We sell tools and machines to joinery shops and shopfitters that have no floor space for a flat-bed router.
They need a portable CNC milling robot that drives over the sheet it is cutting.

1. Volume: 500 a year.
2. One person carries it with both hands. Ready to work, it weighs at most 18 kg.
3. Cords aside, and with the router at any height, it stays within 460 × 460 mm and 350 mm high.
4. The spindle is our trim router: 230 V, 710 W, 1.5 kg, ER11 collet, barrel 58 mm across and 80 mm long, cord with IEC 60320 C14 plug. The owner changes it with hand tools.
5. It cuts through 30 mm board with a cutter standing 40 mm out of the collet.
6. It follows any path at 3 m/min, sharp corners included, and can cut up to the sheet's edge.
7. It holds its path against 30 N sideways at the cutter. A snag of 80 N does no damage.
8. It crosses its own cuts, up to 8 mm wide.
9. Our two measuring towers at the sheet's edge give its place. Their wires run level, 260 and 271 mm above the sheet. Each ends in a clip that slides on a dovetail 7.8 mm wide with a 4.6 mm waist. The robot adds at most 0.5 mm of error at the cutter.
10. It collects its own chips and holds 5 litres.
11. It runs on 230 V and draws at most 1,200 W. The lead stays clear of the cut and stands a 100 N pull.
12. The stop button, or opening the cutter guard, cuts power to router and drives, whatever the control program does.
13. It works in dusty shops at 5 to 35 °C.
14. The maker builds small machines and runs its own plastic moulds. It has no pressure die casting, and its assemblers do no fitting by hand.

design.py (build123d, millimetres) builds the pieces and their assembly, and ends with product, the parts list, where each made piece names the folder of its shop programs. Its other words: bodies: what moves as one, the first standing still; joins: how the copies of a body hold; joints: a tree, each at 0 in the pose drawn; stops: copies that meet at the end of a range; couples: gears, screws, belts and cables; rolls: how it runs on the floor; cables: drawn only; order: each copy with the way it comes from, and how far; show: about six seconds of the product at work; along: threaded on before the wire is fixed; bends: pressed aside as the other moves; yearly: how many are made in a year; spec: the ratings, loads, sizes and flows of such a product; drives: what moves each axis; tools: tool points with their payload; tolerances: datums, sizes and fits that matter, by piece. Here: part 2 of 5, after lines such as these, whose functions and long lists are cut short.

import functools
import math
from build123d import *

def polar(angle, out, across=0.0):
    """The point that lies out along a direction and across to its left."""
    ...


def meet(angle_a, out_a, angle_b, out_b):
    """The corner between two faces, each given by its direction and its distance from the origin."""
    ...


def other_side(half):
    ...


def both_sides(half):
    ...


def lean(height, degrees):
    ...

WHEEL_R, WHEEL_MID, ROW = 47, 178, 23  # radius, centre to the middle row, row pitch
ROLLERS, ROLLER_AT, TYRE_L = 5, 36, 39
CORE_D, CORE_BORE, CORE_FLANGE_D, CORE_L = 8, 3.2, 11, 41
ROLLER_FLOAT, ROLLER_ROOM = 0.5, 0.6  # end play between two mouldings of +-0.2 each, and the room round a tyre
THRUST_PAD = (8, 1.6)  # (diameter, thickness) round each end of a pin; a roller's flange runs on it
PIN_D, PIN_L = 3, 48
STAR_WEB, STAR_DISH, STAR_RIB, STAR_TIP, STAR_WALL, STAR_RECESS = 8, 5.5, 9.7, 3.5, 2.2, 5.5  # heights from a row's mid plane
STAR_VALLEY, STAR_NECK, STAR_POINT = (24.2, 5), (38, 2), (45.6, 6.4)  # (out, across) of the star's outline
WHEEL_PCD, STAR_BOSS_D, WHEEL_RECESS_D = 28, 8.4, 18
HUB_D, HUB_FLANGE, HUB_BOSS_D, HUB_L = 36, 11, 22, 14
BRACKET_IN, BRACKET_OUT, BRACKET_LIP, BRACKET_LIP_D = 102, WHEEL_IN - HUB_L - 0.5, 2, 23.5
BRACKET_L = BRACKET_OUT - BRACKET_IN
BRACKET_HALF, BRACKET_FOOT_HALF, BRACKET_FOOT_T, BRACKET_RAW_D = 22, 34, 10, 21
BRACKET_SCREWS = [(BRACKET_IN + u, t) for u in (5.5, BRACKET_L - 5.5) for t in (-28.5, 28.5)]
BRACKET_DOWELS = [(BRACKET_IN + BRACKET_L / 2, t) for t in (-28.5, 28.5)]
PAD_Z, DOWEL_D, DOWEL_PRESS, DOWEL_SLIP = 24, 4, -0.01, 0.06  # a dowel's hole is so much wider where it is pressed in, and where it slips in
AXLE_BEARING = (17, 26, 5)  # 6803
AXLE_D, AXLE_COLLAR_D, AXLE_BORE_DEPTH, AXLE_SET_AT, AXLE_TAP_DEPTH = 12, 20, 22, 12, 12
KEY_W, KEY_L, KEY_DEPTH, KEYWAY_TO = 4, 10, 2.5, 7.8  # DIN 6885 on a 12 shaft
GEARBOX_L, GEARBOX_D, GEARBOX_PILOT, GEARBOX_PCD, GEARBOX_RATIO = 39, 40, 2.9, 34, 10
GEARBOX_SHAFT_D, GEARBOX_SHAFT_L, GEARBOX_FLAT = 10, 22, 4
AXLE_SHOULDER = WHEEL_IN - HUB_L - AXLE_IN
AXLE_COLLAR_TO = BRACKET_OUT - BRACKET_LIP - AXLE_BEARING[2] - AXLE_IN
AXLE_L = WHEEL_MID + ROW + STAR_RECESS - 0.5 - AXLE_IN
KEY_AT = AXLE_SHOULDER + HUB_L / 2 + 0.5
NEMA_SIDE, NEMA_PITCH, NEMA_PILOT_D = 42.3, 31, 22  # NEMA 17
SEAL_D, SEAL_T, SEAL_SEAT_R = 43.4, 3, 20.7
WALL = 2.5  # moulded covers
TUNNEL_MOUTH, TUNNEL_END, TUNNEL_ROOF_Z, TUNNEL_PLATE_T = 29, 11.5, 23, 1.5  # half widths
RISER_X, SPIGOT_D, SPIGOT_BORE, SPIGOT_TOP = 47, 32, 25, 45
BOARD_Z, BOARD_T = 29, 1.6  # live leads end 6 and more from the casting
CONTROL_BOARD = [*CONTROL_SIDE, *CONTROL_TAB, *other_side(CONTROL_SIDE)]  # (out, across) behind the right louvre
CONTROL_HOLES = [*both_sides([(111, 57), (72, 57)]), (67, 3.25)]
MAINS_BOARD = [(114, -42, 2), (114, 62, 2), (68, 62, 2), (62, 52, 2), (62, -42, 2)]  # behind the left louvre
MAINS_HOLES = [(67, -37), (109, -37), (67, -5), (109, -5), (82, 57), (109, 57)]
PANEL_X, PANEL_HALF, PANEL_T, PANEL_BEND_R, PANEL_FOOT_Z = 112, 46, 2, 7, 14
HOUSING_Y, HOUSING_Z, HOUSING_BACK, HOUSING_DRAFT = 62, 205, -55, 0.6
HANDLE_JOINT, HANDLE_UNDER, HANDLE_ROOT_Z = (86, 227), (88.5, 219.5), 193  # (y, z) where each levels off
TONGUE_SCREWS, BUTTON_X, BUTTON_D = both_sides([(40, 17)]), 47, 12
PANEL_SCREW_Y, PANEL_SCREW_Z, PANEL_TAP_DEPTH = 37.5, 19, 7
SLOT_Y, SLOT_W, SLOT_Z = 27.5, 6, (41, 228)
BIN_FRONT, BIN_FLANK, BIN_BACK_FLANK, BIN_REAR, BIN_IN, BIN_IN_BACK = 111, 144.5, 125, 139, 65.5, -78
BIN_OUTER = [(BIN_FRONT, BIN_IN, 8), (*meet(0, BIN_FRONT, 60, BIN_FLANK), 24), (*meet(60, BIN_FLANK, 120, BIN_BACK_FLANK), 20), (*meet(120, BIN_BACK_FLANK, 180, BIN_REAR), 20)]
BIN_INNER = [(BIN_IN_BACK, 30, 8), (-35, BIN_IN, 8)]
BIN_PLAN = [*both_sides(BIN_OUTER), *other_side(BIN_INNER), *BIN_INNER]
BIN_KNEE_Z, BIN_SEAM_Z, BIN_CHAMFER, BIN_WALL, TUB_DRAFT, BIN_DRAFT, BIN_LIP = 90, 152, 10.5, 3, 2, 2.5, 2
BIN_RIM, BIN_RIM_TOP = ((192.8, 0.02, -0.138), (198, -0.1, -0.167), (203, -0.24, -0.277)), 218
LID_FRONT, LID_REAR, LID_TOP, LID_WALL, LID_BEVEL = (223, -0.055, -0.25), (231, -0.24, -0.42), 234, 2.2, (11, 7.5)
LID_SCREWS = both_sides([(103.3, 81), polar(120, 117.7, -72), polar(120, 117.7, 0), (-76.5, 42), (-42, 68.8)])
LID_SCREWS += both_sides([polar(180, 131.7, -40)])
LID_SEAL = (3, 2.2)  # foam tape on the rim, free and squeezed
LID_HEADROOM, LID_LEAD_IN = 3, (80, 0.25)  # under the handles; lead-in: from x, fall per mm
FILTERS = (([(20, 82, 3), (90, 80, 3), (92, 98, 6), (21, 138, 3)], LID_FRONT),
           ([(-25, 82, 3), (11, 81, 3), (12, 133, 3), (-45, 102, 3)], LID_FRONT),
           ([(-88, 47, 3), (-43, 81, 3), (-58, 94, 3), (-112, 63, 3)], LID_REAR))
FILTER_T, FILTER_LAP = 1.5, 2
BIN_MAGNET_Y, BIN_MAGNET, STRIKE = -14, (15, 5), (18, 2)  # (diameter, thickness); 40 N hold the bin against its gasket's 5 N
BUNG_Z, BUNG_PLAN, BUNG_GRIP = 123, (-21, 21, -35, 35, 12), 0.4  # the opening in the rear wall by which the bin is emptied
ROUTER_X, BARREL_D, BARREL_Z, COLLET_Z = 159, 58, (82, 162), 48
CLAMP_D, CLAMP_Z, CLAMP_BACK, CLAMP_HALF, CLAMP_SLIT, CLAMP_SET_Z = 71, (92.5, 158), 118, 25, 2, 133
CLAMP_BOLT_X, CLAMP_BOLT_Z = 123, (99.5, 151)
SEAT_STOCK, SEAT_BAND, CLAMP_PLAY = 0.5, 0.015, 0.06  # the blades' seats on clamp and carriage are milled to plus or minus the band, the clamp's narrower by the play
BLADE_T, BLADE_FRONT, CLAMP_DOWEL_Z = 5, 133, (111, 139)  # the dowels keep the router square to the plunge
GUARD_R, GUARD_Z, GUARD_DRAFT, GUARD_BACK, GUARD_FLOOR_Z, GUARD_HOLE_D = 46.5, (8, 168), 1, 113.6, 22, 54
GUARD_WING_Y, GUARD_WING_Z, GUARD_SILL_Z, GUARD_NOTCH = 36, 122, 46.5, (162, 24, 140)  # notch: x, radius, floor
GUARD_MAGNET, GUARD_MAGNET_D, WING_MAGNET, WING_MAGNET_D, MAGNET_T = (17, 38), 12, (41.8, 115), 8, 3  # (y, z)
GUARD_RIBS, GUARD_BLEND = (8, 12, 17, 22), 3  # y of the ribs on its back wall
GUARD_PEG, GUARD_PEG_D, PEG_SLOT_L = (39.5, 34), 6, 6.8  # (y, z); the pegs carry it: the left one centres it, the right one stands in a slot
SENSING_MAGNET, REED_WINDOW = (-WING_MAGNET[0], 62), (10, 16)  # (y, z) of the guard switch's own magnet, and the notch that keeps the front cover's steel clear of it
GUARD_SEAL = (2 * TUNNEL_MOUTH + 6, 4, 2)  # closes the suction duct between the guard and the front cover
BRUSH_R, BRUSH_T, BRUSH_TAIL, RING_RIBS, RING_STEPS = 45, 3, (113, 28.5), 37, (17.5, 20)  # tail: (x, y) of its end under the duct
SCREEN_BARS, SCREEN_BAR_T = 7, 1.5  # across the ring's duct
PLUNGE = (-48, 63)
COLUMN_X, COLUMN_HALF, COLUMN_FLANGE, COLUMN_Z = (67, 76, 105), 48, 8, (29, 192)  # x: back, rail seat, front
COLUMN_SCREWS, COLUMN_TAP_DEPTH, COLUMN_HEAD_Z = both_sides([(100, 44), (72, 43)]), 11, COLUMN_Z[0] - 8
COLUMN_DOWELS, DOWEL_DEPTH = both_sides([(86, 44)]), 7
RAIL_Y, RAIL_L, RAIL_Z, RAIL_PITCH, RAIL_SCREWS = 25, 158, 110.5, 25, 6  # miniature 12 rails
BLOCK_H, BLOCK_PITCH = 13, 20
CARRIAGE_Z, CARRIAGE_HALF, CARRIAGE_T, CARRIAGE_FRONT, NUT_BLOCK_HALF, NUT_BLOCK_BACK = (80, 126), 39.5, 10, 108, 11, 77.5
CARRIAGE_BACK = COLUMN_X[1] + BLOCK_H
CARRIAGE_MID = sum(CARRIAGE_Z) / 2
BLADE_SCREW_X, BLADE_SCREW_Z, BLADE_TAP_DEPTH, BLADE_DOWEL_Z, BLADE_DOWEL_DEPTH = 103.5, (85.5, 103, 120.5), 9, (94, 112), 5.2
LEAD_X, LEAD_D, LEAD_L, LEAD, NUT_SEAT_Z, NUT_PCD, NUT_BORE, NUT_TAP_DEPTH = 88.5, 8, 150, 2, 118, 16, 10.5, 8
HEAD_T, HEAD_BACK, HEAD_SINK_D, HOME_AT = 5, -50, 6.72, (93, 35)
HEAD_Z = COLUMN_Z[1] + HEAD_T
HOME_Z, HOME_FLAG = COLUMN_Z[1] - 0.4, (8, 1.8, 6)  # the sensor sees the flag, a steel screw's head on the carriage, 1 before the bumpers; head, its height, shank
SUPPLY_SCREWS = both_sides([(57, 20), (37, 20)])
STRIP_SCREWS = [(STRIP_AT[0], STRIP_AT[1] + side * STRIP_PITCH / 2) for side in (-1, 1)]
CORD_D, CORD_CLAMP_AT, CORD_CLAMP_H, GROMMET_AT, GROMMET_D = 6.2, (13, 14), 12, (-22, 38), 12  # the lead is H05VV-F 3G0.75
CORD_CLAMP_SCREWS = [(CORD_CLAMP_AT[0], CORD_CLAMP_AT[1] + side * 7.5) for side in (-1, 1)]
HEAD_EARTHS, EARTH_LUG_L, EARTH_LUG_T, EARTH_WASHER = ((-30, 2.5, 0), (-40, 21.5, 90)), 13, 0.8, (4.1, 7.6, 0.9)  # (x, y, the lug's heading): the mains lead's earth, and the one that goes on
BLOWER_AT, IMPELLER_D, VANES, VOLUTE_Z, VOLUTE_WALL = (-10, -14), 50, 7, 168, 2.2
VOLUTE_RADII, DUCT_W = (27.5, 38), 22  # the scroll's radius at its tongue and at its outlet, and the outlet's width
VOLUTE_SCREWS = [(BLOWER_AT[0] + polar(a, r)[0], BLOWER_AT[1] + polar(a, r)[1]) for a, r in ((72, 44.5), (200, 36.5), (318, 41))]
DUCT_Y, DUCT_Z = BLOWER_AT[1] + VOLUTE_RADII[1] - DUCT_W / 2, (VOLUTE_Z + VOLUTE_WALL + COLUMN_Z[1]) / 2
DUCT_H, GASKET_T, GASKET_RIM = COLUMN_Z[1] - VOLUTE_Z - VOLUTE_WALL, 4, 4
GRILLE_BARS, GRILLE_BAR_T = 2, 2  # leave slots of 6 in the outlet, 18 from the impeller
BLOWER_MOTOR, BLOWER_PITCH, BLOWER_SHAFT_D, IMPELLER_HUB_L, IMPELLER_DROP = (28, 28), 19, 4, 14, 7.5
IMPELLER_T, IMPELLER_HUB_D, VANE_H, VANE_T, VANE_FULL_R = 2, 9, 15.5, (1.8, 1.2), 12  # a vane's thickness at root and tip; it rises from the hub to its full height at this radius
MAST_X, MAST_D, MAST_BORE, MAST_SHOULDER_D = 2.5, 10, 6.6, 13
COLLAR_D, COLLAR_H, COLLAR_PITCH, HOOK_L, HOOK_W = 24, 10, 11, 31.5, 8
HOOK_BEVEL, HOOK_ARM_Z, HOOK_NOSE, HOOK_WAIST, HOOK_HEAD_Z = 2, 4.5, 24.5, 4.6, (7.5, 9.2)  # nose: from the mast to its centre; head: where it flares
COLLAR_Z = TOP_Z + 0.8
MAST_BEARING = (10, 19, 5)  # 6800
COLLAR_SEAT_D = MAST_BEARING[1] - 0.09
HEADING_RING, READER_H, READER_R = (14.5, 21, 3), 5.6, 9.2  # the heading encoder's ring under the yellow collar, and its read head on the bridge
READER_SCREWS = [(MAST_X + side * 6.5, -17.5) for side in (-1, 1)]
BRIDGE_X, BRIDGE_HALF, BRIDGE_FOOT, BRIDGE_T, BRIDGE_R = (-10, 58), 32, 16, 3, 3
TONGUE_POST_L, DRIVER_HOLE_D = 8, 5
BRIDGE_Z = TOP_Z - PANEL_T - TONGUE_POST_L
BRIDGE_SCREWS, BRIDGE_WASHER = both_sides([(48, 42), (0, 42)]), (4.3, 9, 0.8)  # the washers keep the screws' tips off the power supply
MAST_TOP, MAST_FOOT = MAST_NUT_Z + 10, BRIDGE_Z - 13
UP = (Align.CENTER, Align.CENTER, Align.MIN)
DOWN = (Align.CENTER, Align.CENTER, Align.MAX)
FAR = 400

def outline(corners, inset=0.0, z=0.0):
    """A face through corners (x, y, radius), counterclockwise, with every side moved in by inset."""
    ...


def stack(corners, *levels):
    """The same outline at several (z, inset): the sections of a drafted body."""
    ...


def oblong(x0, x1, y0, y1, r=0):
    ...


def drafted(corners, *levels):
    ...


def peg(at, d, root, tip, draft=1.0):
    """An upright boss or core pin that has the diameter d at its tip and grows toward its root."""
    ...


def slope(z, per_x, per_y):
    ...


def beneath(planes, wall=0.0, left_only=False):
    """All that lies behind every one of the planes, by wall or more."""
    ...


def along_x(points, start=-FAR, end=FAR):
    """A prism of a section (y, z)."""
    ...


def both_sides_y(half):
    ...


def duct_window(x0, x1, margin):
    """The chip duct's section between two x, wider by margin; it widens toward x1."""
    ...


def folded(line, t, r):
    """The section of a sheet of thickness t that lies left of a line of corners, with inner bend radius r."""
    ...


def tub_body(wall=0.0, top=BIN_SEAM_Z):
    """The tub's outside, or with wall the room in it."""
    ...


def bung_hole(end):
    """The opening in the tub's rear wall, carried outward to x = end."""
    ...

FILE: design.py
def make_bin_bung():
    """Its flange lies on the tub's wall at z = 0, and a barb snaps behind it; it is peeled off by its tab."""
    plan, behind = oblong(*BUNG_PLAN), -BIN_WALL - 0.2
    with BuildPart() as bung:
        extrude(outline(plan, -4), 2)
        extrude(outline(oblong(-8, 8, BUNG_PLAN[3], BUNG_PLAN[3] + 14, 3)), 2)
        loft(stack(plan, (behind - 3, 0.4), (behind - 0.6, -1), (behind, -BUNG_GRIP), (0, -BUNG_GRIP)), ruled=True)
        loft(stack(plan, (behind - 3, 1.8), (0, 2)), ruled=True, mode=Mode.SUBTRACT)
    return bung.part


def make_bin_tub():
    with BuildPart() as tub:
        add(tub_body())
        loft(stack(BIN_PLAN, (BIN_SEAM_Z, 1.45), (BIN_SEAM_Z + BIN_LIP, 1.55)), ruled=True)  # the lip that locates the collar
        add(tub_body(BIN_WALL, BIN_SEAM_Z + BIN_LIP + 1), mode=Mode.SUBTRACT)
        add(bung_hole(-BIN_REAR - 1), mode=Mode.SUBTRACT)
    return tub.part


def collar_levels(inset, low=BIN_SEAM_Z, high=LID_TOP + 2):
    return [(z, inset + lean(z - BIN_SEAM_Z, BIN_DRAFT)) for z in (low, high)]


@functools.cache
def below_rim():
    """All that lies under the bin's sloping rim."""
    with BuildPart() as body:
        for z, per_x, per_y in BIN_RIM:
            add(beneath([slope(z, per_x, per_y), slope(z, per_x, -per_y), Plane.XY.offset(BIN_RIM_TOP)]))
    return body.part


def rim_z(x, y):
    return min(max(z + per_x * x + per_y * abs(y) for z, per_x, per_y in BIN_RIM), BIN_RIM_TOP)


def magnet_face():
    """Where the bin's magnet meets the strike on the housing, with z pointing back into the bin."""
    return Pos(HOUSING_BACK + lean(HOUSING_Z - DUCT_Z - BIN_MAGNET[0] / 2, HOUSING_DRAFT) - STRIKE[1], BIN_MAGNET_Y, DUCT_Z) * Rot(0, -90, 0)


def magnet_post():
    """A hollow post on the bin's inner wall, with the magnet's seat in its end."""
    (d, deep), root = BIN_MAGNET, magnet_face().position.X - BIN_IN_BACK + lean(DUCT_Z - BIN_SEAM_Z, BIN_DRAFT)
    return magnet_face() * (peg((0, 0), d + 3.6, root + 1.5, 0.5) - peg((0, 0), d + 0.1, 0, deep) - peg((0, 0), d - 1.4, deep, root - 0.5))


def make_bin_collar():
    with BuildPart() as collar:
        loft(stack(BIN_PLAN, *collar_levels(0)), ruled=True)
        loft(stack(BIN_PLAN, *collar_levels(BIN_WALL, BIN_SEAM_Z - 1, LID_TOP + 3)), ruled=True, mode=Mode.SUBTRACT)
        loft(stack(BIN_PLAN, (BIN_SEAM_Z - 1, 1.3), (BIN_SEAM_Z + BIN_LIP + 0.2, 1.45)), ruled=True, mode=Mode.SUBTRACT)
        add(Pos(0, 0, -LID_SEAL[1]) * below_rim(), mode=Mode.INTERSECT)
        # screw bosses, which set the seal's squeeze, and the inlet spigot
        add([peg(at, 7.4, rim_z(*at) + 3, rim_z(*at) - 13) for at in LID_SCREWS])
        add([peg(at, 2.45, rim_z(*at) + 3, rim_z(*at) - 11, 0.5) for at in LID_SCREWS], mode=Mode.SUBTRACT)
        add(below_rim(), mode=Mode.INTERSECT)
        add(magnet_post())
        add(duct_window(HEAD_BACK - 0.65 * GASKET_T, BIN_IN_BACK - 2.7, 2.4))
        add(duct_window(BIN_IN_BACK - 5, HEAD_BACK, -0.2), mode=Mode.SUBTRACT)
    return collar.part


def make_lid_seal():
    """Foam tape along the collar's rim."""
    free, squeezed = LID_SEAL
    with BuildPart() as tape:
        loft(stack(BIN_PLAN, *collar_levels(0.1)), ruled=True)
        loft(stack(BIN_PLAN, *collar_levels(BIN_WALL - 0.1, BIN_SEAM_Z - 1, LID_TOP + 3)), ruled=True, mode=Mode.SUBTRACT)
        add(Pos(0, 0, free - squeezed) * below_rim(), mode=Mode.INTERSECT)
        add(Pos(0, 0, -squeezed) * below_rim(), mode=Mode.SUBTRACT)
        add([peg(at, 7.9, rim_z(*at) + 5, rim_z(*at) - 5) for at in LID_SCREWS], mode=Mode.SUBTRACT)
    return tape.part


def lid_facets(top, sides, wall):
    """One sloping face of the lid and its bevels along the sides (direction, distance from the centre)."""
    (z, per_x, per_y), (run, drop) = top, LID_BEVEL
    planes = [slope(*top)]
    for angle, out in sides:
        fall_x, fall_y = polar(angle, drop / run)
        planes.append(slope(z + (out - run) * drop / run, per_x - fall_x, per_y - fall_y))
    return planes


def bin_side(angle):
    """How far the bin's outline reaches in a direction."""
    centres = [(*meet(a, out_a - r, a + 60, out_b - r), r) for a, out_a, out_b, (_, _, r) in zip((0, 60, 120), (BIN_FRONT, BIN_FLANK, BIN_BACK_FLANK), (BIN_FLANK, BIN_BACK_FLANK, BIN_REAR), BIN_OUTER[1:])]
    return angle, max(x * polar(angle, 1)[0] + y * polar(angle, 1)[1] + r for x, y, r in centres)


def lid_body(wall=0.0):
    """The lid's outside, or with wall the room in it, carried on down past its rim."""
    roof_z, (start, fall) = HANDLE_ROOT_Z - HOUSING_Y - LID_HEADROOM, LID_LEAD_IN
    under_handle = [slope(roof_z, 0, 1), slope(roof_z + start * fall, -fall, 1)]
    x1 = BIN_INNER[1][0]
    with BuildPart() as roof:
        add(beneath([*lid_facets(LID_FRONT, [bin_side(a) for a in range(0, 121, 20)], wall), *under_handle], wall, True))
        rear = [*lid_facets(LID_REAR, [bin_side(a) for a in range(120, 181, 20)], wall), *lid_facets((LID_TOP, 0, 0), [bin_side(a) for a in range(120, 181, 20)], wall)]
        add(beneath([*rear, Plane((x1 + 2.5, 0, HOUSING_Z), z_dir=(1, 0, 0.6))], wall, True))
        mirror(about=Plane.XZ)
        loft(stack(BIN_PLAN, *collar_levels(wall - 0.4, BIN_SEAM_Z - wall)), ruled=True, mode=Mode.INTERSECT)
    return roof.part


def lid_seat_z(x, y):
    return round(rim_z(x, y) + 3.5, 1)


def filter_windows():
    return [drafted(plan, (BIN_RIM_TOP - 40, 0.7), (LID_TOP + 2, -0.7)) for window, _ in FILTERS for plan in (window, other_side(window))]


def make_bin_lid():
    outside = lid_body()
    with BuildPart() as bosses:
        add([peg(at, 9.2, rim_z(*at) + 22, rim_z(*at) - 3, 0.6) for at in LID_SCREWS])
        add(lid_body(LID_WALL / 2), mode=Mode.INTERSECT)
    with BuildPart() as lid:
        add(outside)
        add(lid_body(LID_WALL), mode=Mode.SUBTRACT)
        add(bosses.part)
        add(below_rim(), mode=Mode.SUBTRACT)
        add([peg(at, 6.1, LID_TOP + 1, lid_seat_z(*at), 0.6) for at in LID_SCREWS], mode=Mode.SUBTRACT)
        with Locations(*[(*at, lid_seat_z(*at)) for at in LID_SCREWS]):
            Cylinder(1.6, 14, mode=Mode.SUBTRACT)
        add(filter_windows(), mode=Mode.SUBTRACT)
    return lid.part


def filter_plan(k):
    """A window's corners, laid flat in the plane of its facet."""
    window, (z, per_x, per_y) = FILTERS[k]
    plane = slope(z, per_x, per_y)
    return [(*tuple(plane.to_local_coords(Vector(x, y, z + per_x * x + per_y * y)))[:2], r) for x, y, r in window]


def make_filter(k):
    with BuildPart() as felt:
        extrude(outline(filter_plan(k), -FILTER_LAP), FILTER_T)
    return felt.part


def filter_places(k):
    """Under the left window, and turned over under the right one."""
    left = slope(*FILTERS[k][1]).offset(-LID_WALL - FILTER_T)
    top, way, up = left.offset(FILTER_T).origin, left.x_dir, left.z_dir
    return [Location(left), Location(Plane((top.X, -top.Y, top.Z), x_dir=(way.X, -way.Y, way.Z), z_dir=(-up.X, up.Y, -up.Z)))]


# ---- Guard
def d_section(r, back, z):
    """Round in front about the spindle, straight behind."""
    a, b, c, d = (back, -r, z), (ROUTER_X, -r, z), (ROUTER_X, r, z), (back, r, z)
    return Face(Wire([Edge.make_line(a, b), Edge.make_three_point_arc(b, (ROUTER_X + r, 0, z), c), Edge.make_line(c, d), Edge.make_line(d, a)]))


def guard_sections(wall, *heights):
    return [d_section(GUARD_R + lean(z - GUARD_Z[0], GUARD_DRAFT) - wall, GUARD_BACK - lean(z - GUARD_Z[0], 0.55) + wall, z) for z in heights]


def guard_room():
    """The room over the guard's floor, blended into it."""
    floor = GUARD_FLOOR_Z + WALL
    sections = [*guard_sections(WALL + GUARD_BLEND / 2, floor), *guard_sections(WALL, floor + GUARD_BLEND, GUARD_Z[1] + 1)]
    return Solid.make_loft([face.outer_wire() for face in sections], ruled=True)


def magnet_seats():
    """(y, z, diameter) of the four magnets that hold the guard, and of the one that closes its switch."""
    return [*both_sides_y([(*GUARD_MAGNET, GUARD_MAGNET_D), (*WING_MAGNET, WING_MAGNET_D)]), (*SENSING_MAGNET, WING_MAGNET_D)]


def skirt_sections(play, low, high):
    """The room under the guard's floor, which the brush ring fills."""
    return [d_section(GUARD_R - 1.9 - play - lean(z - GUARD_Z[0], 1), GUARD_BACK + 1.9 + play + lean(z - GUARD_Z[0], 1), z) for z in (low, high)]


def guard_cutouts():
    """The open back that passes the clamp, and the notch for the router's cord."""
    top, inside = GUARD_Z[1] + 1, GUARD_R - WALL + 2
    back = [(SLOT_Y - 3.4, GUARD_SILL_Z), (SLOT_Y - 3.3, CLAMP_Z[0] + PLUNGE[0] - 1), (GUARD_WING_Y, CLAMP_Z[0] + PLUNGE[0] - 1), (GUARD_WING_Y + 0.8, GUARD_WING_Z), (inside, GUARD_WING_Z), (inside + 0.85, top)]
    x, r, z = GUARD_NOTCH
    notch = [(x + r + 0.8, top), (x - r - 0.8, top), (x - r, z, r - 1), (x + r, z, r - 1)]
    return [along_x(both_sides_y(back), PANEL_X - 2, GUARD_BACK + WALL + 1), Solid.extrude(Plane.XZ.offset(GUARD_R - 14) * outline(notch), (0, -25, 0))]

def make_guard():
    with BuildPart() as guard:
        loft(guard_sections(0, *GUARD_Z), ruled=True)
        flanges = [outline(oblong(GUARD_BACK - lean(z - GUARD_Z[0], 0.55), GUARD_BACK + 1.2 + lean(z - GUARD_Z[0], 0.55) / 8, -half, half), z=z) for z, half in ((GUARD_Z[0], GUARD_R + 1.5), (GUARD_Z[1], GUARD_R + 4.5))]
        loft(flanges, ruled=True)
        add(guard_room(), mode=Mode.SUBTRACT)
        for y in GUARD_RIBS:  # those under the magnets end at their seats
            top = GUARD_SILL_Z - 0.5 if y < GUARD_MAGNET[0] - GUARD_MAGNET_D / 2 else GUARD_MAGNET[1]
            ribs = [oblong(GUARD_BACK + 1, GUARD_BACK + WALL + 1.3, side * y - 0.8, side * y + 0.8) for side in (-1, 1)]
            add([drafted(rib, (GUARD_FLOOR_Z + 1, 0), (top, lean(top - GUARD_FLOOR_Z, 0.7))) for rib in ribs])
        loft(skirt_sections(0, GUARD_Z[0] - 1, GUARD_FLOOR_Z), ruled=True, mode=Mode.SUBTRACT)
        add(guard_cutouts(), mode=Mode.SUBTRACT)
        add(peg((ROUTER_X, 0), GUARD_HOLE_D, GUARD_FLOOR_Z - 1, GUARD_FLOOR_Z + WALL + 1), mode=Mode.SUBTRACT)
        loft(stack(oblong(PANEL_X - 2, GUARD_BACK + 5, -PANEL_SCREW_Y - 4, PANEL_SCREW_Y + 4), (GUARD_Z[0] - 1, -0.3), (GUARD_FLOOR_Z, 0)), ruled=True, mode=Mode.SUBTRACT)
        for y, z, d in magnet_seats():
            with Locations(Pos(GUARD_BACK, y, z) * Rot(0, 90, 0)):
                Cylinder(d / 2 + 0.05, 8, mode=Mode.SUBTRACT)
        r, seat = GUARD_PEG_D / 2, PANEL_X - 1.2
        taper = Plane.XZ * outline([(GUARD_BACK, 0), (GUARD_BACK, r + 0.05), (seat, r), (seat - 4.5, 0.8), (seat - 4.5, 0)])
        add([Pos(0, y, z) * Solid.revolve(taper, 360, Axis.X) for y, z in both_sides_y([GUARD_PEG])])
    return guard.part


def ring_room(low, high):
    """The suction room in the brush ring, and its duct to the pan."""
    with BuildPart() as room:
        loft([d_section(GUARD_R - 5.2 + lean(z - GUARD_FLOOR_Z, 1), GUARD_BACK + 5.2 - lean(z - GUARD_FLOOR_Z, 1), z) for z in (low, high)], ruled=True)
        loft(stack(oblong(PANEL_X - 5, 125, -TUNNEL_MOUTH, TUNNEL_MOUTH), (low, 0.2), (high, 0)), ruled=True)
    return room.part


def make_brush_ring():
    low, high = GUARD_Z[0], GUARD_FLOOR_Z
    with BuildPart() as ring:
        for k, top in enumerate((*RING_STEPS, high)):
            loft([d_section(GUARD_R - 2.9 - 0.3 * k - lean(z - low, 1), GUARD_BACK + 2.2 + lean(z - low, 1), z) for z in (low, top)], ruled=True)
        loft(stack(oblong(PANEL_X - PANEL_T, 125, -TUNNEL_MOUTH - 2.2, TUNNEL_MOUTH + 2.2), (low, 0), (high, 0.25)), ruled=True)
        # ribs that centre it in the guard's skirt, with glue between them
        rib = drafted(oblong(GUARD_R - 3.6, GUARD_R - 1.88, -0.7, 0.7), (low, 0), (low + 9, lean(9, 1)))
        add([Pos(ROUTER_X, 0) * Rot(0, 0, 180 * k / (RING_RIBS - 1) - 90) * rib for k in range(RING_RIBS)])
        add(ring_room(low + 2.2, high + 1), mode=Mode.SUBTRACT)
        # a screen keeps splinters from the impeller, and is picked clean with the guard off
        bar = drafted(oblong(PANEL_X, PANEL_X + 6, -SCREEN_BAR_T / 2, SCREEN_BAR_T / 2), (low + 1, 0), (high - 0.2, 0.2))
        add([Pos(0, TUNNEL_MOUTH * (2 * k / (SCREEN_BARS + 1) - 1)) * bar for k in range(1, SCREEN_BARS + 1)])
        add(peg((ROUTER_X, 0), 2 * (BRUSH_R - BRUSH_T) - 8, high, low - 1), mode=Mode.SUBTRACT)
    return ring.part


def make_guard_seal():
    with BuildPart() as foam:
        with BuildSketch():
            RectangleRounded(*GUARD_SEAL[:2], 1)
        extrude(amount=GUARD_SEAL[2])
    return foam.part


def make_bristles():
    """A ring of nylon strip brush, with a tail under each side of the duct."""
    with BuildPart() as brush:
        with BuildSketch(Plane.XZ):
            Polygon((BRUSH_R - BRUSH_T, 0.3), (BRUSH_R, 0.3), (BRUSH_R - 1.2, GUARD_Z[0]), (BRUSH_R - BRUSH_T - 1.2, GUARD_Z[0]), align=None)
        revolve(axis=Axis.Z)
        end, y = BRUSH_TAIL[0] - ROUTER_X, BRUSH_TAIL[1]
        for side in (-1, 1):
            extrude(outline(oblong(end, -math.sqrt((BRUSH_R - 2.5) ** 2 - y**2), side * y - BRUSH_T / 2, side * y + BRUSH_T / 2), z=0.3), GUARD_Z[0] - 0.3)
        with PolarLocations(BRUSH_R, 90):
            Box(2.4, 0.6, GUARD_Z[0] - 1.5, align=UP, mode=Mode.SUBTRACT)
    return brush.part


def clamp_plan():
    """The extruded section of the router clamp, without its bore."""
    with BuildSketch() as section:
        with Locations((ROUTER_X, 0)):
            Circle(CLAMP_D / 2)
        add(outline(oblong(CLAMP_BACK, ROUTER_X, -CLAMP_HALF - SEAT_STOCK, CLAMP_HALF + SEAT_STOCK, 2)))
    return section.sketch


def on_sides(x, heights):
    """Places on the faces that the blades lie on, right then left, with z pointing out of them."""
    return [Pos(x, side * CLAMP_HALF, z) * Rot(-90 * side, 0, 0) for side in (-1, 1) for z in heights]


def make_router_clamp():
    """Its dowel holes go right through: a pin punch drives each pair of dowels out, and the clamp comes off."""
    with BuildPart() as clamp:
        extrude(Plane.XY.offset(CLAMP_Z[0]) * clamp_plan(), CLAMP_Z[1] - CLAMP_Z[0])
        for side in (-1, 1):  # the blades' seats
            seat = oblong(CLAMP_BACK, BLADE_FRONT + SEAT_STOCK, *sorted((side * (CLAMP_HALF - CLAMP_PLAY / 2), side * CLAMP_D)))
            extrude(outline(seat), FAR, mode=Mode.SUBTRACT)
        with Locations((ROUTER_X, 0, CLAMP_Z[1])):
            CounterSinkHole(BARREL_D / 2 + 0.015, BARREL_D / 2 + 0.5, counter_sink_angle=90)
        with Locations((CLAMP_BACK, 0, CLAMP_Z[0])):
            Box(30, CLAMP_SLIT, 100, align=UP, mode=Mode.SUBTRACT)
        with Locations(*[Pos(CLAMP_BOLT_X, 0, z) * Rot(90, 0, 0) for z in CLAMP_BOLT_Z]):
            Cylinder(2.25, 2 * CLAMP_HALF, mode=Mode.SUBTRACT)
        with Locations(*[Pos(CLAMP_BOLT_X, 0, z) * Rot(90, 0, 0) for z in CLAMP_DOWEL_Z]):
            Cylinder((DOWEL_D + DOWEL_SLIP) / 2, 2 * CLAMP_HALF, mode=Mode.SUBTRACT)
        with Locations(Pos(ROUTER_X, 0, CLAMP_SET_Z) * Rot(0, 90, 0)):
            Cylinder(2.5, CLAMP_D, align=UP, mode=Mode.SUBTRACT)
    return clamp.part


def blade_dowels():
    return [*[(BLADE_SCREW_X, z) for z in BLADE_DOWEL_Z], *[(CLAMP_BOLT_X, z) for z in CLAMP_DOWEL_Z]]


def make_blade(clamp_hole):
    """A flat bracket, with no cutting edge, that carries the clamp through a slot in the front cover; drawn flat, x forward and y up."""
    back = CARRIAGE_BACK + CARRIAGE_T + 0.3
    shape = [(back, CARRIAGE_Z[0], 1), (CARRIAGE_FRONT, CARRIAGE_Z[0], 1), (CARRIAGE_FRONT, CLAMP_Z[0], 1), (BLADE_FRONT, CLAMP_Z[0], 1.5), (BLADE_FRONT, CLAMP_Z[1], 1.5), (CARRIAGE_FRONT, CLAMP_Z[1], 2), (back, CARRIAGE_Z[1] + 6, 2)]
    with BuildPart() as blade:
        extrude(outline(shape), BLADE_T)
        with Locations(*[(BLADE_SCREW_X, z) for z in BLADE_SCREW_Z]):
            Hole(2.25)
        with Locations(*[(CLAMP_BOLT_X, z) for z in CLAMP_BOLT_Z]):
            Hole(clamp_hole / 2)
        with Locations(*blade_dowels()):
            Hole((DOWEL_D + DOWEL_PRESS) / 2)
    return blade.part


def make_right_blade():
    return make_blade(4.5)


def make_left_blade():
    """Tapped for the clamp's two screws. The upper one stands 25 above the carriage, where the blades give, and draws the clamp shut."""
    return make_blade(4)


# ---- Wheels
def tyre_profile(bore, grow=0.0, length=TYRE_L):
    """Half the section of a roller that lies on the wheel's circle; x is its radius and y runs along it."""
    end = math.sqrt(WHEEL_R**2 - (length / 2) ** 2) - ROLLER_AT + grow
    a, b, c, d = (bore, -length / 2), (end, -length / 2), (end, length / 2), (bore, length / 2)
    return Face(Wire([Edge.make_line(a, b), Edge.make_three_point_arc(b, (WHEEL_R - ROLLER_AT + grow, 0), c), Edge.make_line(c, d), Edge.make_line(d, a)]))


def roller_seat():
    """The room that a roller has in its star; it lies along y."""
    return Solid.revolve(tyre_profile(0, ROLLER_ROOM, CORE_L + ROLLER_FLOAT), 360, Axis.Y)


def thrust_pads():
    """A star's halves of the two pads at the ends of that room."""
    (d, t), end = THRUST_PAD, (CORE_L + ROLLER_FLOAT) / 2
    return [Solid.make_cylinder(d / 2, t, Plane((0, side * end, 0), x_dir=(-side, 0, 0), z_dir=(0, side, 0)), 180) for side in (-1, 1)]


def make_roller_tyre():
    with BuildPart() as tyre:
        revolve(Plane.XZ * tyre_profile(CORE_D / 2), Axis.Z)
    return tyre.part


def make_roller_core():
    with BuildPart() as core:
        Cylinder(CORE_D / 2, CORE_L)
        with Locations(*[(0, 0, side * (CORE_L + TYRE_L) / 4) for side in (-1, 1)]):
            Cylinder(CORE_FLANGE_D / 2, (CORE_L - TYRE_L) / 2)
        Hole(CORE_BORE / 2)
    return core.part


def star_plan():
    corners = []
    for k in range(ROLLERS):
        roller, tip = 360 * k / ROLLERS, 360 * (k + 0.5) / ROLLERS
        corners += [polar(roller, STAR_VALLEY[0], side * STAR_VALLEY[1]) for side in (-1, 1)]
        corners += [polar(tip, out, side * across) for side, (out, across) in ((-1, STAR_NECK), (-1, STAR_POINT), (1, STAR_POINT), (1, STAR_NECK))]
    return corners


def star_field():
    """The sunk field between the star's ribs."""
    corners = []
    for k in range(ROLLERS):
        corners += [polar(360 * k / ROLLERS, STAR_VALLEY[0] - 2, side * (STAR_VALLEY[1] + 0.4)) for side in (-1, 1)]
        corners.append(polar(360 * (k + 0.5) / ROLLERS, STAR_NECK[0] - 2.5))
    return corners


def star_pocket():
    """The hollow on the star's hidden side."""
    corners = []
    for k in range(ROLLERS):
        corners += [polar(360 * k / ROLLERS, STAR_VALLEY[0] - STAR_WALL - 0.3, side * (STAR_VALLEY[1] + 0.4)) for side in (-1, 1)]
        corners.append((*polar(360 * (k + 0.5) / ROLLERS, STAR_NECK[0] - 5.5), 1.5))
    return corners


def star_dish(drop=0.0):
    """All that lies under the field, which falls away toward the star's points."""
    profile = [(0, -1), (WHEEL_R, -1), (WHEEL_R, STAR_DISH - drop), (STAR_NECK[0] - 2, STAR_DISH - drop), (STAR_VALLEY[0] + 1, STAR_WEB - drop), (0, STAR_WEB - drop)]
    return Solid.revolve(Plane.XZ * outline(profile), 360, Axis.Z)


def wheel_screws():
    return [polar(120 * k, WHEEL_PCD / 2) for k in range(3)]


def make_wheel_star():
    """Half a row: it lies on the row's mid plane, and two of them trap five pins."""
    with BuildPart() as star:
        loft(stack(star_plan(), (0, 0), (ROW / 2, lean(ROW / 2, 1))), ruled=True)
        crown = [(0, 0), (WHEEL_R, 0), (WHEEL_R, STAR_TIP), (STAR_NECK[0], STAR_RIB), (0, STAR_RIB)]
        revolve(Plane.XZ * outline(crown), Axis.Z, mode=Mode.INTERSECT)
        with BuildPart(mode=Mode.SUBTRACT):  # the field, and the gaps where the ribs run out
            loft(stack(star_field(), (STAR_DISH - 1, 0.05), (ROW / 2, -0.08)), ruled=True)
            gap = both_sides_y([(STAR_VALLEY[1] - 2, STAR_WEB), (STAR_VALLEY[1] + 2, STAR_RIB + 0.3)])
            add([Rot(0, 0, 360 * k / ROLLERS) * along_x(gap, STAR_VALLEY[0] - 4, STAR_VALLEY[0] + 4) for k in range(ROLLERS)])
            add(star_dish(), mode=Mode.SUBTRACT)
        with BuildPart(mode=Mode.SUBTRACT):
            loft(stack(star_pocket(), (0, 0), (STAR_WEB, 0.15)), ruled=True)
            add(star_dish(2.5), mode=Mode.INTERSECT)
            add([peg((0, 0), WHEEL_RECESS_D + 3.4, STAR_WEB, -1), *[peg(at, STAR_BOSS_D, STAR_WEB, -1) for at in wheel_screws()]], mode=Mode.SUBTRACT)
        add([peg(at, STAR_BOSS_D, STAR_WEB - 2, ROW / 2) for at in wheel_screws()])
        add(peg((0, 0), WHEEL_RECESS_D, ROW, STAR_RECESS), mode=Mode.SUBTRACT)
        with Locations(*wheel_screws()):
            Hole(2.2)
        Hole(AXLE_D / 2 + 0.05)
        for k in range(ROLLERS):
            tip = 360 * (k + 0.5) / ROLLERS
            eye = [polar(tip, STAR_NECK[0] + 1.6), polar(tip, STAR_POINT[0] - 1.4, -3.4), polar(tip, STAR_POINT[0] - 1.4, 3.4)]
            loft(stack(eye, (STAR_TIP, 0.06), (STAR_RIB, 0)), ruled=True, mode=Mode.SUBTRACT)
            seat = Rot(0, 0, 360 * k / ROLLERS) * Pos(ROLLER_AT, 0)
            add([seat * pad for pad in thrust_pads()])
            add(seat * roller_seat(), mode=Mode.SUBTRACT)
            with Locations(seat * Rot(90, 0, 0)):
                Cylinder(PIN_D / 2, PIN_L + 0.3, mode=Mode.SUBTRACT)
    return star.part


# ---- Mast
def hook_profile():
    """Half the section (across, z) of the dovetail on a collar's arm."""
    waist, head, (flare, brim) = HOOK_WAIST / 2, HOOK_W / 2, HOOK_HEAD_Z
    return [(waist, HOOK_ARM_Z), (waist, flare), (head - 0.1, brim), (head - 0.1, COLLAR_H)]


def hook_cores():
    """Arm and dovetail are cored from below."""
    return [drafted(oblong(1.8 - HOOK_L, -COLLAR_D / 2 - 1, -0.8, 0.8), (0, 0), (HOOK_ARM_Z - 2, 0.05)), drafted(oblong(1.9 - HOOK_L, 0.7 - HOOK_NOSE, -0.7, 0.7), (0, 0), (HOOK_HEAD_Z[0], 0.1))]


def ring_recess():
    return peg((0, 0), HEADING_RING[1] + 0.1, 0, HEADING_RING[2])


def make_wire_collar():
    """Swivels on the mast and points at a tower: the clip of its measuring wire slides on the dovetail, and centres itself on the round nose."""
    r, half = COLLAR_D / 2, HOOK_W / 2
    with BuildPart() as collar:
        revolve(Plane.XZ * outline([(0, 0), (r - 0.05, 0, 1), (r, HOOK_BEVEL), (r - 0.15, COLLAR_H, 1), (0, COLLAR_H)]), Axis.Z)
        add(along_x(both_sides_y([(half - HOOK_BEVEL, 0), (half, HOOK_BEVEL), (half - 0.05, HOOK_ARM_Z)]), -HOOK_L, 2 - r))
        add(along_x(both_sides_y(hook_profile()), -HOOK_L, -HOOK_NOSE))
        add(Pos(-HOOK_NOSE, 0) * Solid.revolve(Plane.XZ * outline([(0, HOOK_ARM_Z), *hook_profile(), (0, COLLAR_H)]), 360, Axis.Z))
        add(hook_cores(), mode=Mode.SUBTRACT)
        add(peg((0, 0), MAST_BEARING[1] - 2.2, COLLAR_H, 0), mode=Mode.SUBTRACT)
        add(ring_recess(), mode=Mode.SUBTRACT)
        with Locations((0, 0, COLLAR_H)):
            Hole(COLLAR_SEAT_D / 2, MAST_BEARING[2])
    return collar.part


# ---- Wheel drives
def bracket_section(stock=0.0):
    """The extruded section (across, z) of a drive bracket."""
    foot = PAD_Z + BRACKET_FOOT_T
    return both_sides_y([(BRACKET_FOOT_HALF, PAD_Z - stock), (BRACKET_FOOT_HALF, foot, 1), (BRACKET_HALF, foot, 1.5), (BRACKET_HALF, WHEEL_R + BRACKET_HALF, 12)])


def gearbox_screws():
    return [polar(90 * k, GEARBOX_PCD / 2) for k in range(4)]


def make_drive_bracket():
    with BuildPart() as bracket:
        extrude(Plane.YZ.offset(BRACKET_IN) * outline(bracket_section()), BRACKET_L)
        with Locations(Pos(BRACKET_IN, 0, WHEEL_R) * Rot(0, -90, 0)):
            CounterBoreHole(BRACKET_LIP_D / 2, AXLE_BEARING[1] / 2, BRACKET_L - BRACKET_LIP)
            Cone(AXLE_BEARING[1] / 2, AXLE_BEARING[1] / 2 + 0.4, 0.4, align=DOWN, mode=Mode.SUBTRACT)
            with Locations(*gearbox_screws()):
                Hole(2.25)
        with Locations(*[(*at, PAD_Z) for at in BRACKET_SCREWS]):
            Cylinder(2.25, BRACKET_FOOT_T, align=UP, mode=Mode.SUBTRACT)
        with Locations(*[(*at, PAD_Z) for at in BRACKET_DOWELS]):
            Cylinder((DOWEL_D + DOWEL_SLIP) / 2, BRACKET_FOOT_T, align=UP, mode=Mode.SUBTRACT)
    return bracket.part


def axle_profile():
    """(radius, z) along the axle, from the gearbox end."""
    seat, collar, end = AXLE_BEARING[0] / 2 + 0.005, AXLE_COLLAR_D / 2, AXLE_D / 2 - 0.015
    return [(seat - 0.5, 0), (seat, 0.5), (seat, AXLE_BEARING[2]), (collar, AXLE_BEARING[2]), (collar, AXLE_COLLAR_TO), (seat, AXLE_COLLAR_TO),
            (seat, AXLE_SHOULDER - 0.5), (seat - 0.5, AXLE_SHOULDER), (end, AXLE_SHOULDER), (end, AXLE_L - 1), (end - 1, AXLE_L)]


def make_axle():
    with BuildPart() as axle:
        revolve(Plane.XZ * outline([(0, 0), *axle_profile(), (0, AXLE_L)]), Axis.Z)
        with Locations(Rot(180, 0, 0)):
            CounterSinkHole(GEARBOX_SHAFT_D / 2 + 0.01, GEARBOX_SHAFT_D / 2 + 0.41, AXLE_BORE_DEPTH, counter_sink_angle=90)
        with Locations((0, 0, AXLE_L)):
            Hole(2.5, AXLE_TAP_DEPTH)
        with Locations(Pos(0, 0, AXLE_SET_AT) * Rot(0, 90, 0)):
            Cylinder(2.5, AXLE_COLLAR_D, align=UP, mode=Mode.SUBTRACT)
        with BuildSketch(Plane.YZ.offset(AXLE_D / 2 - KEY_DEPTH)):
            with Locations((0, KEY_AT)):
                SlotOverall(KEY_L, KEY_W, rotation=90)
        extrude(amount=KEY_W, mode=Mode.SUBTRACT)
    return axle.part


def hub_profile():
    boss, rim, step = HUB_BOSS_D / 2, HUB_D / 2, HUB_L - HUB_FLANGE
    return [(boss - 0.5, 0), (boss, 0.5), (boss, step), (rim - 0.5, step), (rim, step + 0.5), (rim, HUB_L - 0.3), (rim - 0.3, HUB_L)]


def make_wheel_hub():
    with BuildPart() as hub:
        revolve(Plane.XZ * outline([(AXLE_D / 2, 0.6), (AXLE_D / 2 + 0.6, 0), *hub_profile(), (AXLE_D / 2, HUB_L)]), Axis.Z)
        Box(KEYWAY_TO, KEY_W, HUB_L, align=(Align.MIN, Align.CENTER, Align.MIN), mode=Mode.SUBTRACT)
        with Locations(*wheel_screws()):
            Hole(2)
    return hub.part


def make_axle_seal():
    with BuildPart() as felt:
        Cylinder(SEAL_D / 2, SEAL_T, align=UP)
        Hole(HUB_D / 2)
    return felt.part


# ---- Plunge axis
def column_section():
    back, seat, front = COLUMN_X
    inner = COLUMN_HALF - COLUMN_FLANGE
    return both_sides([(seat + 0.8, inner, 1), (front, inner, 1), (front, COLUMN_HALF, 1), (back, COLUMN_HALF, 2)])


def rail_screws():
    """(y, z) of the screws of both rails."""
    return [(side * RAIL_Y, RAIL_Z + (k - (RAIL_SCREWS - 1) / 2) * RAIL_PITCH) for side in (-1, 1) for k in range(RAIL_SCREWS)]


def make_column():
    back, seat, _ = COLUMN_X
    with BuildPart() as column:
        extrude(outline(column_section(), z=COLUMN_Z[0]), COLUMN_Z[1] - COLUMN_Z[0])
        for side in (-1, 1):  # each rail lies against the inner edge of its seat
            extrude(outline(oblong(seat, seat + 2, *sorted((side * (RAIL_Y - 6), side * (RAIL_Y + 8))))), FAR, mode=Mode.SUBTRACT)
        with Locations(*[Pos(seat, y, z) * Rot(0, 90, 0) for y, z in rail_screws()]):
            Hole(1.5, seat - back)
        with Locations(*[(*at, z) for at in COLUMN_SCREWS for z in COLUMN_Z]):
            Hole(2, COLUMN_TAP_DEPTH)
        for z, play in zip(COLUMN_Z, (DOWEL_SLIP, DOWEL_PRESS)):  # it slips onto the pan's dowels, and holds those of the head plate
            with Locations(*[(*at, z) for at in COLUMN_DOWELS]):
                Hole((DOWEL_D + play) / 2, DOWEL_DEPTH)
    return column.part


def carriage_section(stock=0.0):
    """The extruded section, with stock on the seats of the blades and of the guide blocks."""
    step = CARRIAGE_BACK + CARRIAGE_T
    return both_sides([(CARRIAGE_FRONT, CLAMP_HALF + stock), (step, CLAMP_HALF + stock), (step, CARRIAGE_HALF, 0.5), (CARRIAGE_BACK - stock, CARRIAGE_HALF), (CARRIAGE_BACK - stock, NUT_BLOCK_HALF), (NUT_BLOCK_BACK, NUT_BLOCK_HALF, 1)])


def block_screws():
    """(y, z) of the screws into both guide blocks."""
    return [(side * RAIL_Y + a * BLOCK_PITCH / 2, CARRIAGE_MID + b * BLOCK_PITCH / 2) for side in (-1, 1) for a in (-1, 1) for b in (-1, 1)]


def nut_screws():
    return [(LEAD_X + x, y) for x, y in (polar(45 + 90 * k, NUT_PCD / 2) for k in range(4))]


def make_carriage():
    with BuildPart() as carriage:
        extrude(outline(carriage_section(), z=CARRIAGE_Z[0]), CARRIAGE_Z[1] - CARRIAGE_Z[0])
        with Locations((LEAD_X, 0, NUT_SEAT_Z)):
            Box(60, 2 * NUT_BLOCK_HALF + 1, 20, align=UP, mode=Mode.SUBTRACT)
            Hole(NUT_BORE / 2)
        with Locations(*[(*at, NUT_SEAT_Z) for at in nut_screws()]):
            Hole(1.5, NUT_TAP_DEPTH)
        with Locations(*[Pos(CARRIAGE_BACK + CARRIAGE_T / 2, y, z) * Rot(0, 90, 0) for y, z in block_screws()]):
            Cylinder(3, 20, align=UP, mode=Mode.SUBTRACT)
            Hole(1.7, CARRIAGE_T / 2)
        with Locations(*on_sides(BLADE_SCREW_X, BLADE_SCREW_Z)):
            Hole(2, BLADE_TAP_DEPTH)
        with Locations(*on_sides(BLADE_SCREW_X, BLADE_DOWEL_Z)):
            Hole((DOWEL_D + DOWEL_SLIP) / 2, BLADE_DOWEL_DEPTH)
        with Locations((*HOME_AT, CARRIAGE_Z[1])):
            Hole(1.5, HOME_FLAG[2] + 0.8)
    return carriage.part


def nema_screws(x=0.0):
    return [(x + a * NEMA_PITCH / 2, b * NEMA_PITCH / 2) for a in (-1, 1) for b in (-1, 1)]


def blower_screws():
    return [(BLOWER_AT[0] + side * BLOWER_PITCH / 2, BLOWER_AT[1]) for side in (-1, 1)]


def head_holes():
    """The head plate's holes as (places, diameter): those cut plain, those that are tapped, and those that are reamed."""
    plain = [([(LEAD_X, 0)], NEMA_PILOT_D + 0.2), ([BLOWER_AT], 8.2), ([GROMMET_AT], GROMMET_D), (COLUMN_SCREWS, 4.5), (nema_screws(LEAD_X) + blower_screws() + SUPPLY_SCREWS, 3.5)]
    return plain, [(STRIP_SCREWS, 2.5), (VOLUTE_SCREWS + CORD_CLAMP_SCREWS, 3), (BRIDGE_SCREWS + [at[:2] for at in HEAD_EARTHS], 4), ([HOME_AT], 8)], [(COLUMN_DOWELS, DOWEL_D + DOWEL_SLIP)]


def make_head_plate():
    """Tops the column, carries the plunge motor, the supply and the mast, and is the blower's lid."""
    slot = CARRIAGE_BACK + CARRIAGE_T - 1
    shape = both_sides([(109, 22, 2), (slot, 22, 2), (slot, 31.5, 2), (107, 31.5, 2), (107, COLUMN_HALF + 0.5, 2), (-33, COLUMN_HALF + 0.5, 8), (HEAD_BACK, 26, 1)])
    with BuildPart() as plate:
        extrude(outline(shape), HEAD_T)
        for places, d in sum(head_holes(), []):
            with Locations(*places):
                Hole(d / 2)
        with Locations(*[Pos(at) * Rot(180, 0, 0) for at in nema_screws(LEAD_X)]):
            CounterSinkHole(1.75, HEAD_SINK_D / 2, counter_sink_angle=90)
    return plate.part


# ---- Blower
def scroll(grow, z, end=HEAD_BACK):
    """The volute's section: a spiral from the tongue round to the outlet, wider by grow."""
    (x, y), (first, last) = BLOWER_AT, VOLUTE_RADII
    inner = last - DUCT_W - grow
    start = 180 - math.degrees(math.asin(inner / (first + grow)))
    points = [Vector(x, y, z) + Vector(polar(start + (450 - start) * k / 6, first + grow + (last - first) * k / 6)) for k in range(7)]
    a, b = Vector(end, y + last + grow, z), Vector(end, y + inner, z)
    return Face(Wire([*[Edge.make_three_point_arc(*points[k:k + 3]) for k in (0, 2, 4)], Edge.make_line(points[-1], a), Edge.make_line(a, b), Edge.make_line(b, points[0])]))


def volute_room(top=COLUMN_Z[1] + 1):
    floor = VOLUTE_Z + VOLUTE_WALL
    with BuildPart() as room:
        loft([scroll(lean(z - COLUMN_Z[1], 1), z, HEAD_BACK - 5) for z in (floor, top)], ruled=True)
        add(peg(BLOWER_AT, SPIGOT_D - 4, floor + 1, VOLUTE_Z - 19))
    return room.part


def make_volute():
    """The head plate closes it; its rim, like the tunnel plate, is bedded on silicone sealant."""
    top = COLUMN_Z[1]
    with BuildPart() as volute:
        loft([scroll(VOLUTE_WALL + lean(z - top, 1), z, HEAD_BACK + lean(top - z, 0.6)) for z in (VOLUTE_Z, top)], ruled=True)
        add(peg(BLOWER_AT, SPIGOT_D, VOLUTE_Z, VOLUTE_Z - 18))
        for x, y in VOLUTE_SCREWS:
            angle = math.degrees(math.atan2(y - BLOWER_AT[1], x - BLOWER_AT[0]))
            add(Pos(x, y) * Rot(0, 0, angle) * drafted(oblong(-9.5, 3.6, -3.6, 3.6, 3), (top - 3, 0.05), (top, 0)))
        add(volute_room(), mode=Mode.SUBTRACT)
        pitch = (DUCT_W + GRILLE_BAR_T) / (GRILLE_BARS + 1)  # the grille keeps fingers out while the bin is off
        bar = drafted(oblong(HEAD_BACK + 0.3, HEAD_BACK + 5.3, -GRILLE_BAR_T / 2 - 0.25, GRILLE_BAR_T / 2 + 0.25), (VOLUTE_Z + 1, 0), (top, 0.25))
        add([Pos(0, DUCT_Y + (k - (GRILLE_BARS - 1) / 2) * pitch) * bar for k in range(GRILLE_BARS)])
        with Locations(*[(*at, top) for at in VOLUTE_SCREWS]):
            Hole(1.7, 3)
    return volute.part


def blower_shaft_section(play=0.0):
    with BuildSketch() as section:
        Circle(BLOWER_SHAFT_D / 2 + play)
        with Locations((BLOWER_SHAFT_D / 2 - 0.5 + play, 0)):
            Rectangle(2, BLOWER_SHAFT_D, align=(Align.MIN, Align.CENTER), mode=Mode.SUBTRACT)
    return section.sketch


def impeller_bore():
    """It slides onto the motor's shaft and is driven by its flat."""
    return blower_shaft_section(0.015).face()

def make_impeller():
    """An open paddle wheel that passes chips; its back disc lies on z = 0. The vanes hang below, and run straight into the hub, which takes their pull."""
    rim, hub, (root, tip), low = IMPELLER_D / 2, IMPELLER_HUB_D / 2, VANE_T, -IMPELLER_T - VANE_H
    with BuildPart() as vane:
        add(along_x(both_sides_y([(tip / 2, low), (root / 2, -IMPELLER_T, 1), (root / 2 + 1.5, -IMPELLER_T), (root / 2 + 1.5, -1)]), 0, rim))
        side = [(hub - 1.5, -1), (hub - 1.5, -IMPELLER_HUB_L), (hub + 1, -IMPELLER_HUB_L), (VANE_FULL_R, low), (rim - 1.1, low), (rim - 0.8, -1)]
        extrude(Plane.XZ * outline(side), hub, both=True, mode=Mode.INTERSECT)
    with BuildPart() as impeller:
        revolve(Plane.XZ * outline([(0, 0), (0, -IMPELLER_HUB_L), (hub, -IMPELLER_HUB_L), (hub + 0.2, -IMPELLER_T, 1.5), (rim, -IMPELLER_T), (rim, 0)]), Axis.Z)
        add([Rot(0, 0, 360 * k / VANES) * vane.part for k in range(VANES)])
        extrude(impeller_bore(), IMPELLER_HUB_L, dir=(0, 0, -1), mode=Mode.SUBTRACT)
    return impeller.part


def make_bin_gasket():
    with BuildPart() as foam:
        with BuildSketch():
            RectangleRounded(DUCT_W + 2 * GASKET_RIM, DUCT_H + 2 * GASKET_RIM, 2 + GASKET_RIM)
            RectangleRounded(DUCT_W - 1, DUCT_H - 1, 2, mode=Mode.SUBTRACT)
        extrude(amount=GASKET_T)
    return foam.part


# ---- Mast and boards
def mast_profile():
    """(radius, z) up the mast: M10 x 1 in the bridge, the shoulder, the bearings' seat, and M10 x 1 for the nut and gland."""
    r, shoulder, seat = MAST_D / 2, MAST_SHOULDER_D / 2, COLLAR_Z + COLLAR_H - MAST_BEARING[2]
    return [(r - 0.6, MAST_FOOT), (r, MAST_FOOT + 0.6), (r, BRIDGE_Z), (shoulder, BRIDGE_Z), (shoulder, seat), (r, seat), (r, MAST_TOP - 0.6), (r - 0.6, MAST_TOP)]


def make_mast():
    with BuildPart() as mast:
        revolve(Plane.XZ * outline([(0, MAST_FOOT), *mast_profile(), (0, MAST_TOP)]), Axis.Z)
        with Locations((0, 0, MAST_TOP), Pos(0, 0, MAST_FOOT) * Rot(180, 0, 0)):
            CounterSinkHole(MAST_BORE / 2, MAST_BORE / 2 + 0.4, counter_sink_angle=90)
    return mast.part


def bridge_line():
    """The corners (y, z) of the mast bridge's upper face."""
    return both_sides_y([(BRIDGE_HALF + BRIDGE_FOOT, HEAD_Z + BRIDGE_T), (BRIDGE_HALF, HEAD_Z + BRIDGE_T), (BRIDGE_HALF, BRIDGE_Z)])


def make_mast_bridge():
    """A driver reaches the cord clamp through two holes in its top."""
    with BuildPart() as bridge:
        extrude(Plane.YZ.offset(BRIDGE_X[0]) * folded(bridge_line(), BRIDGE_T, BRIDGE_R), BRIDGE_X[1] - BRIDGE_X[0], dir=(1, 0, 0))
        for places, d in (([(MAST_X, 0)], MAST_D + 0.2), ([(BUTTON_X, 0)], BUTTON_D), (TONGUE_SCREWS, 3), (READER_SCREWS, 2.5), (BRIDGE_SCREWS, 4.5), (CORD_CLAMP_SCREWS, DRIVER_HOLE_D)):
            with Locations(*places):
                Cylinder(d / 2, FAR, align=UP, mode=Mode.SUBTRACT)
    return bridge.part


def make_board(shape, holes):
    with BuildPart() as board:
        extrude(outline(shape), BOARD_T)
        with Locations(*holes):
            Hole(1.6)
    return board.part


def make_controller_board():
    return make_board(CONTROL_BOARD, CONTROL_HOLES)


def make_mains_board():
    return make_board(MAINS_BOARD, MAINS_HOLES)


# ---- The trim router, a bought unit; its pieces stand about the spindle's axis, at their height in the robot
HEAD_PLAN = [(34, -23, 2), (34, 23, 2), (21, 37.5, 6), (-21, 37.5, 6), (-34, 23, 2), (-34, -23, 2), (-28, -31, 3), (28, -31, 3)]
HEAD_FRONT = [(-32, 189), (38, 189), (38, 207), (35, 226, 3), (23, 232, 1), (-22, 232, 1), (-32, 226)]  # (y, z)
HEAD_BULGE = ((-24, 25.5, 169, 225), (-31, 25.5, 171, 224.5), (-41, 22, 179.5, 224), (-49, 16, 201, 223.5), (-50.5, 14, 204, 221.5))  # where the cord enters: y, half width, foot, top
BULGE_ROUND = ((30, 169), (44, 180.5), (45, 189), (45.5, 198), (52, 209), (52, 226))  # (radius, z): its face is round about the spindle
HEAD_HALF, HEAD_EDGE_R, VENT_HALF, VENT_Z, VENT_PITCH = 34, 14, 20.5, 217, 5.8
CASE_SCREWS, CASE_SCREW_Z, CASE_FLUTE = both_sides_y([(23.5, 25), (19.5, -35.5)]), 181, 4.6
ROUTER_SEAMS = (189, 207, 231)  # neck to head, head to cap, top
CORD_ROOT, CORD_BEND, CORD_END = (3, -57, 207), (10, -85, 205), (29, -105, 199)


def make_router_barrel():
    with BuildPart() as barrel:
        with Locations((0, 0, BARREL_Z[0])):
            Cylinder(BARREL_D / 2, BARREL_Z[1] - BARREL_Z[0], align=UP)
        chamfer(barrel.edges().group_by(Axis.Z)[0], 1)
        notch = both_sides_y([(4.2, BARREL_Z[0]), (2.3, BARREL_Z[0] + 4, 6), (2.3, BARREL_Z[0] + 10)])
        add(along_x(notch, BARREL_D / 2 - 2.5, BARREL_D), mode=Mode.SUBTRACT)
        with Locations((0, 0, BARREL_Z[0])):
            Cylinder(6.1, 20, align=UP, mode=Mode.SUBTRACT)
    return barrel.part


def router_bulge(keep):
    """The part of the bulge above or below the neck's seam."""
    with BuildPart() as bulge:
        loft([Plane.XZ.offset(-y) * outline(oblong(-half, half, low, high, 5)) for y, half, low, high in HEAD_BULGE], ruled=True)
        revolve(Plane.XZ * outline([(0, BULGE_ROUND[0][1]), *BULGE_ROUND, (0, BULGE_ROUND[-1][1])]), Axis.Z, mode=Mode.INTERSECT)
        split(bisect_by=Plane.XY.offset(ROUTER_SEAMS[0]), keep=keep)
    return bulge.part


def make_router_neck():
    with BuildPart() as neck:
        with Locations((0, 0, BARREL_Z[1])):
            Cylinder(BARREL_D / 2 + 0.5, 8, align=UP)
        with BuildPart():
            extrude(outline(HEAD_PLAN, 0.5, BARREL_Z[1] + 7), ROUTER_SEAMS[0] - BARREL_Z[1] - 7)
            with Locations((0, 0, BARREL_Z[1] + 7)):
                Cone(BARREL_D / 2 + 0.5, 54, 24, align=UP, mode=Mode.INTERSECT)
        add(router_bulge(Keep.BOTTOM))
        for x, y in CASE_SCREWS:  # a flute, open to the corner, under each case screw
            sides = [sorted((v - math.copysign(CASE_FLUTE, v), 2 * v)) for v in (x, y)]
            extrude(outline(oblong(*sides[0], *sides[1], CASE_FLUTE), z=CASE_SCREW_Z), BARREL_Z[1] + 8 - CASE_SCREW_Z, mode=Mode.SUBTRACT)
        with Locations(*[Pos(side * 30, 0, ROUTER_SEAMS[0]) * Rot(0, 90, 0) for side in (-1, 1)]):
            Cylinder(10, 8, mode=Mode.SUBTRACT)
    return neck.part


def make_router_case_screw():
    with BuildPart() as head:
        Cone(2.2, 3.4, 1.8, align=DOWN)
        with Locations((0, 0, -1.8)):
            Box(3, 0.8, 2, mode=Mode.SUBTRACT)
            Box(0.8, 3, 2, mode=Mode.SUBTRACT)
    return head.part


def head_side(inset, top):
    """The head seen from its side, as (x, z)."""
    return Plane.XZ * outline(both_sides_y([(HEAD_HALF + 0.1, ROUTER_SEAMS[0] - 5), (HEAD_HALF + 0.1, top, HEAD_EDGE_R)]), inset)
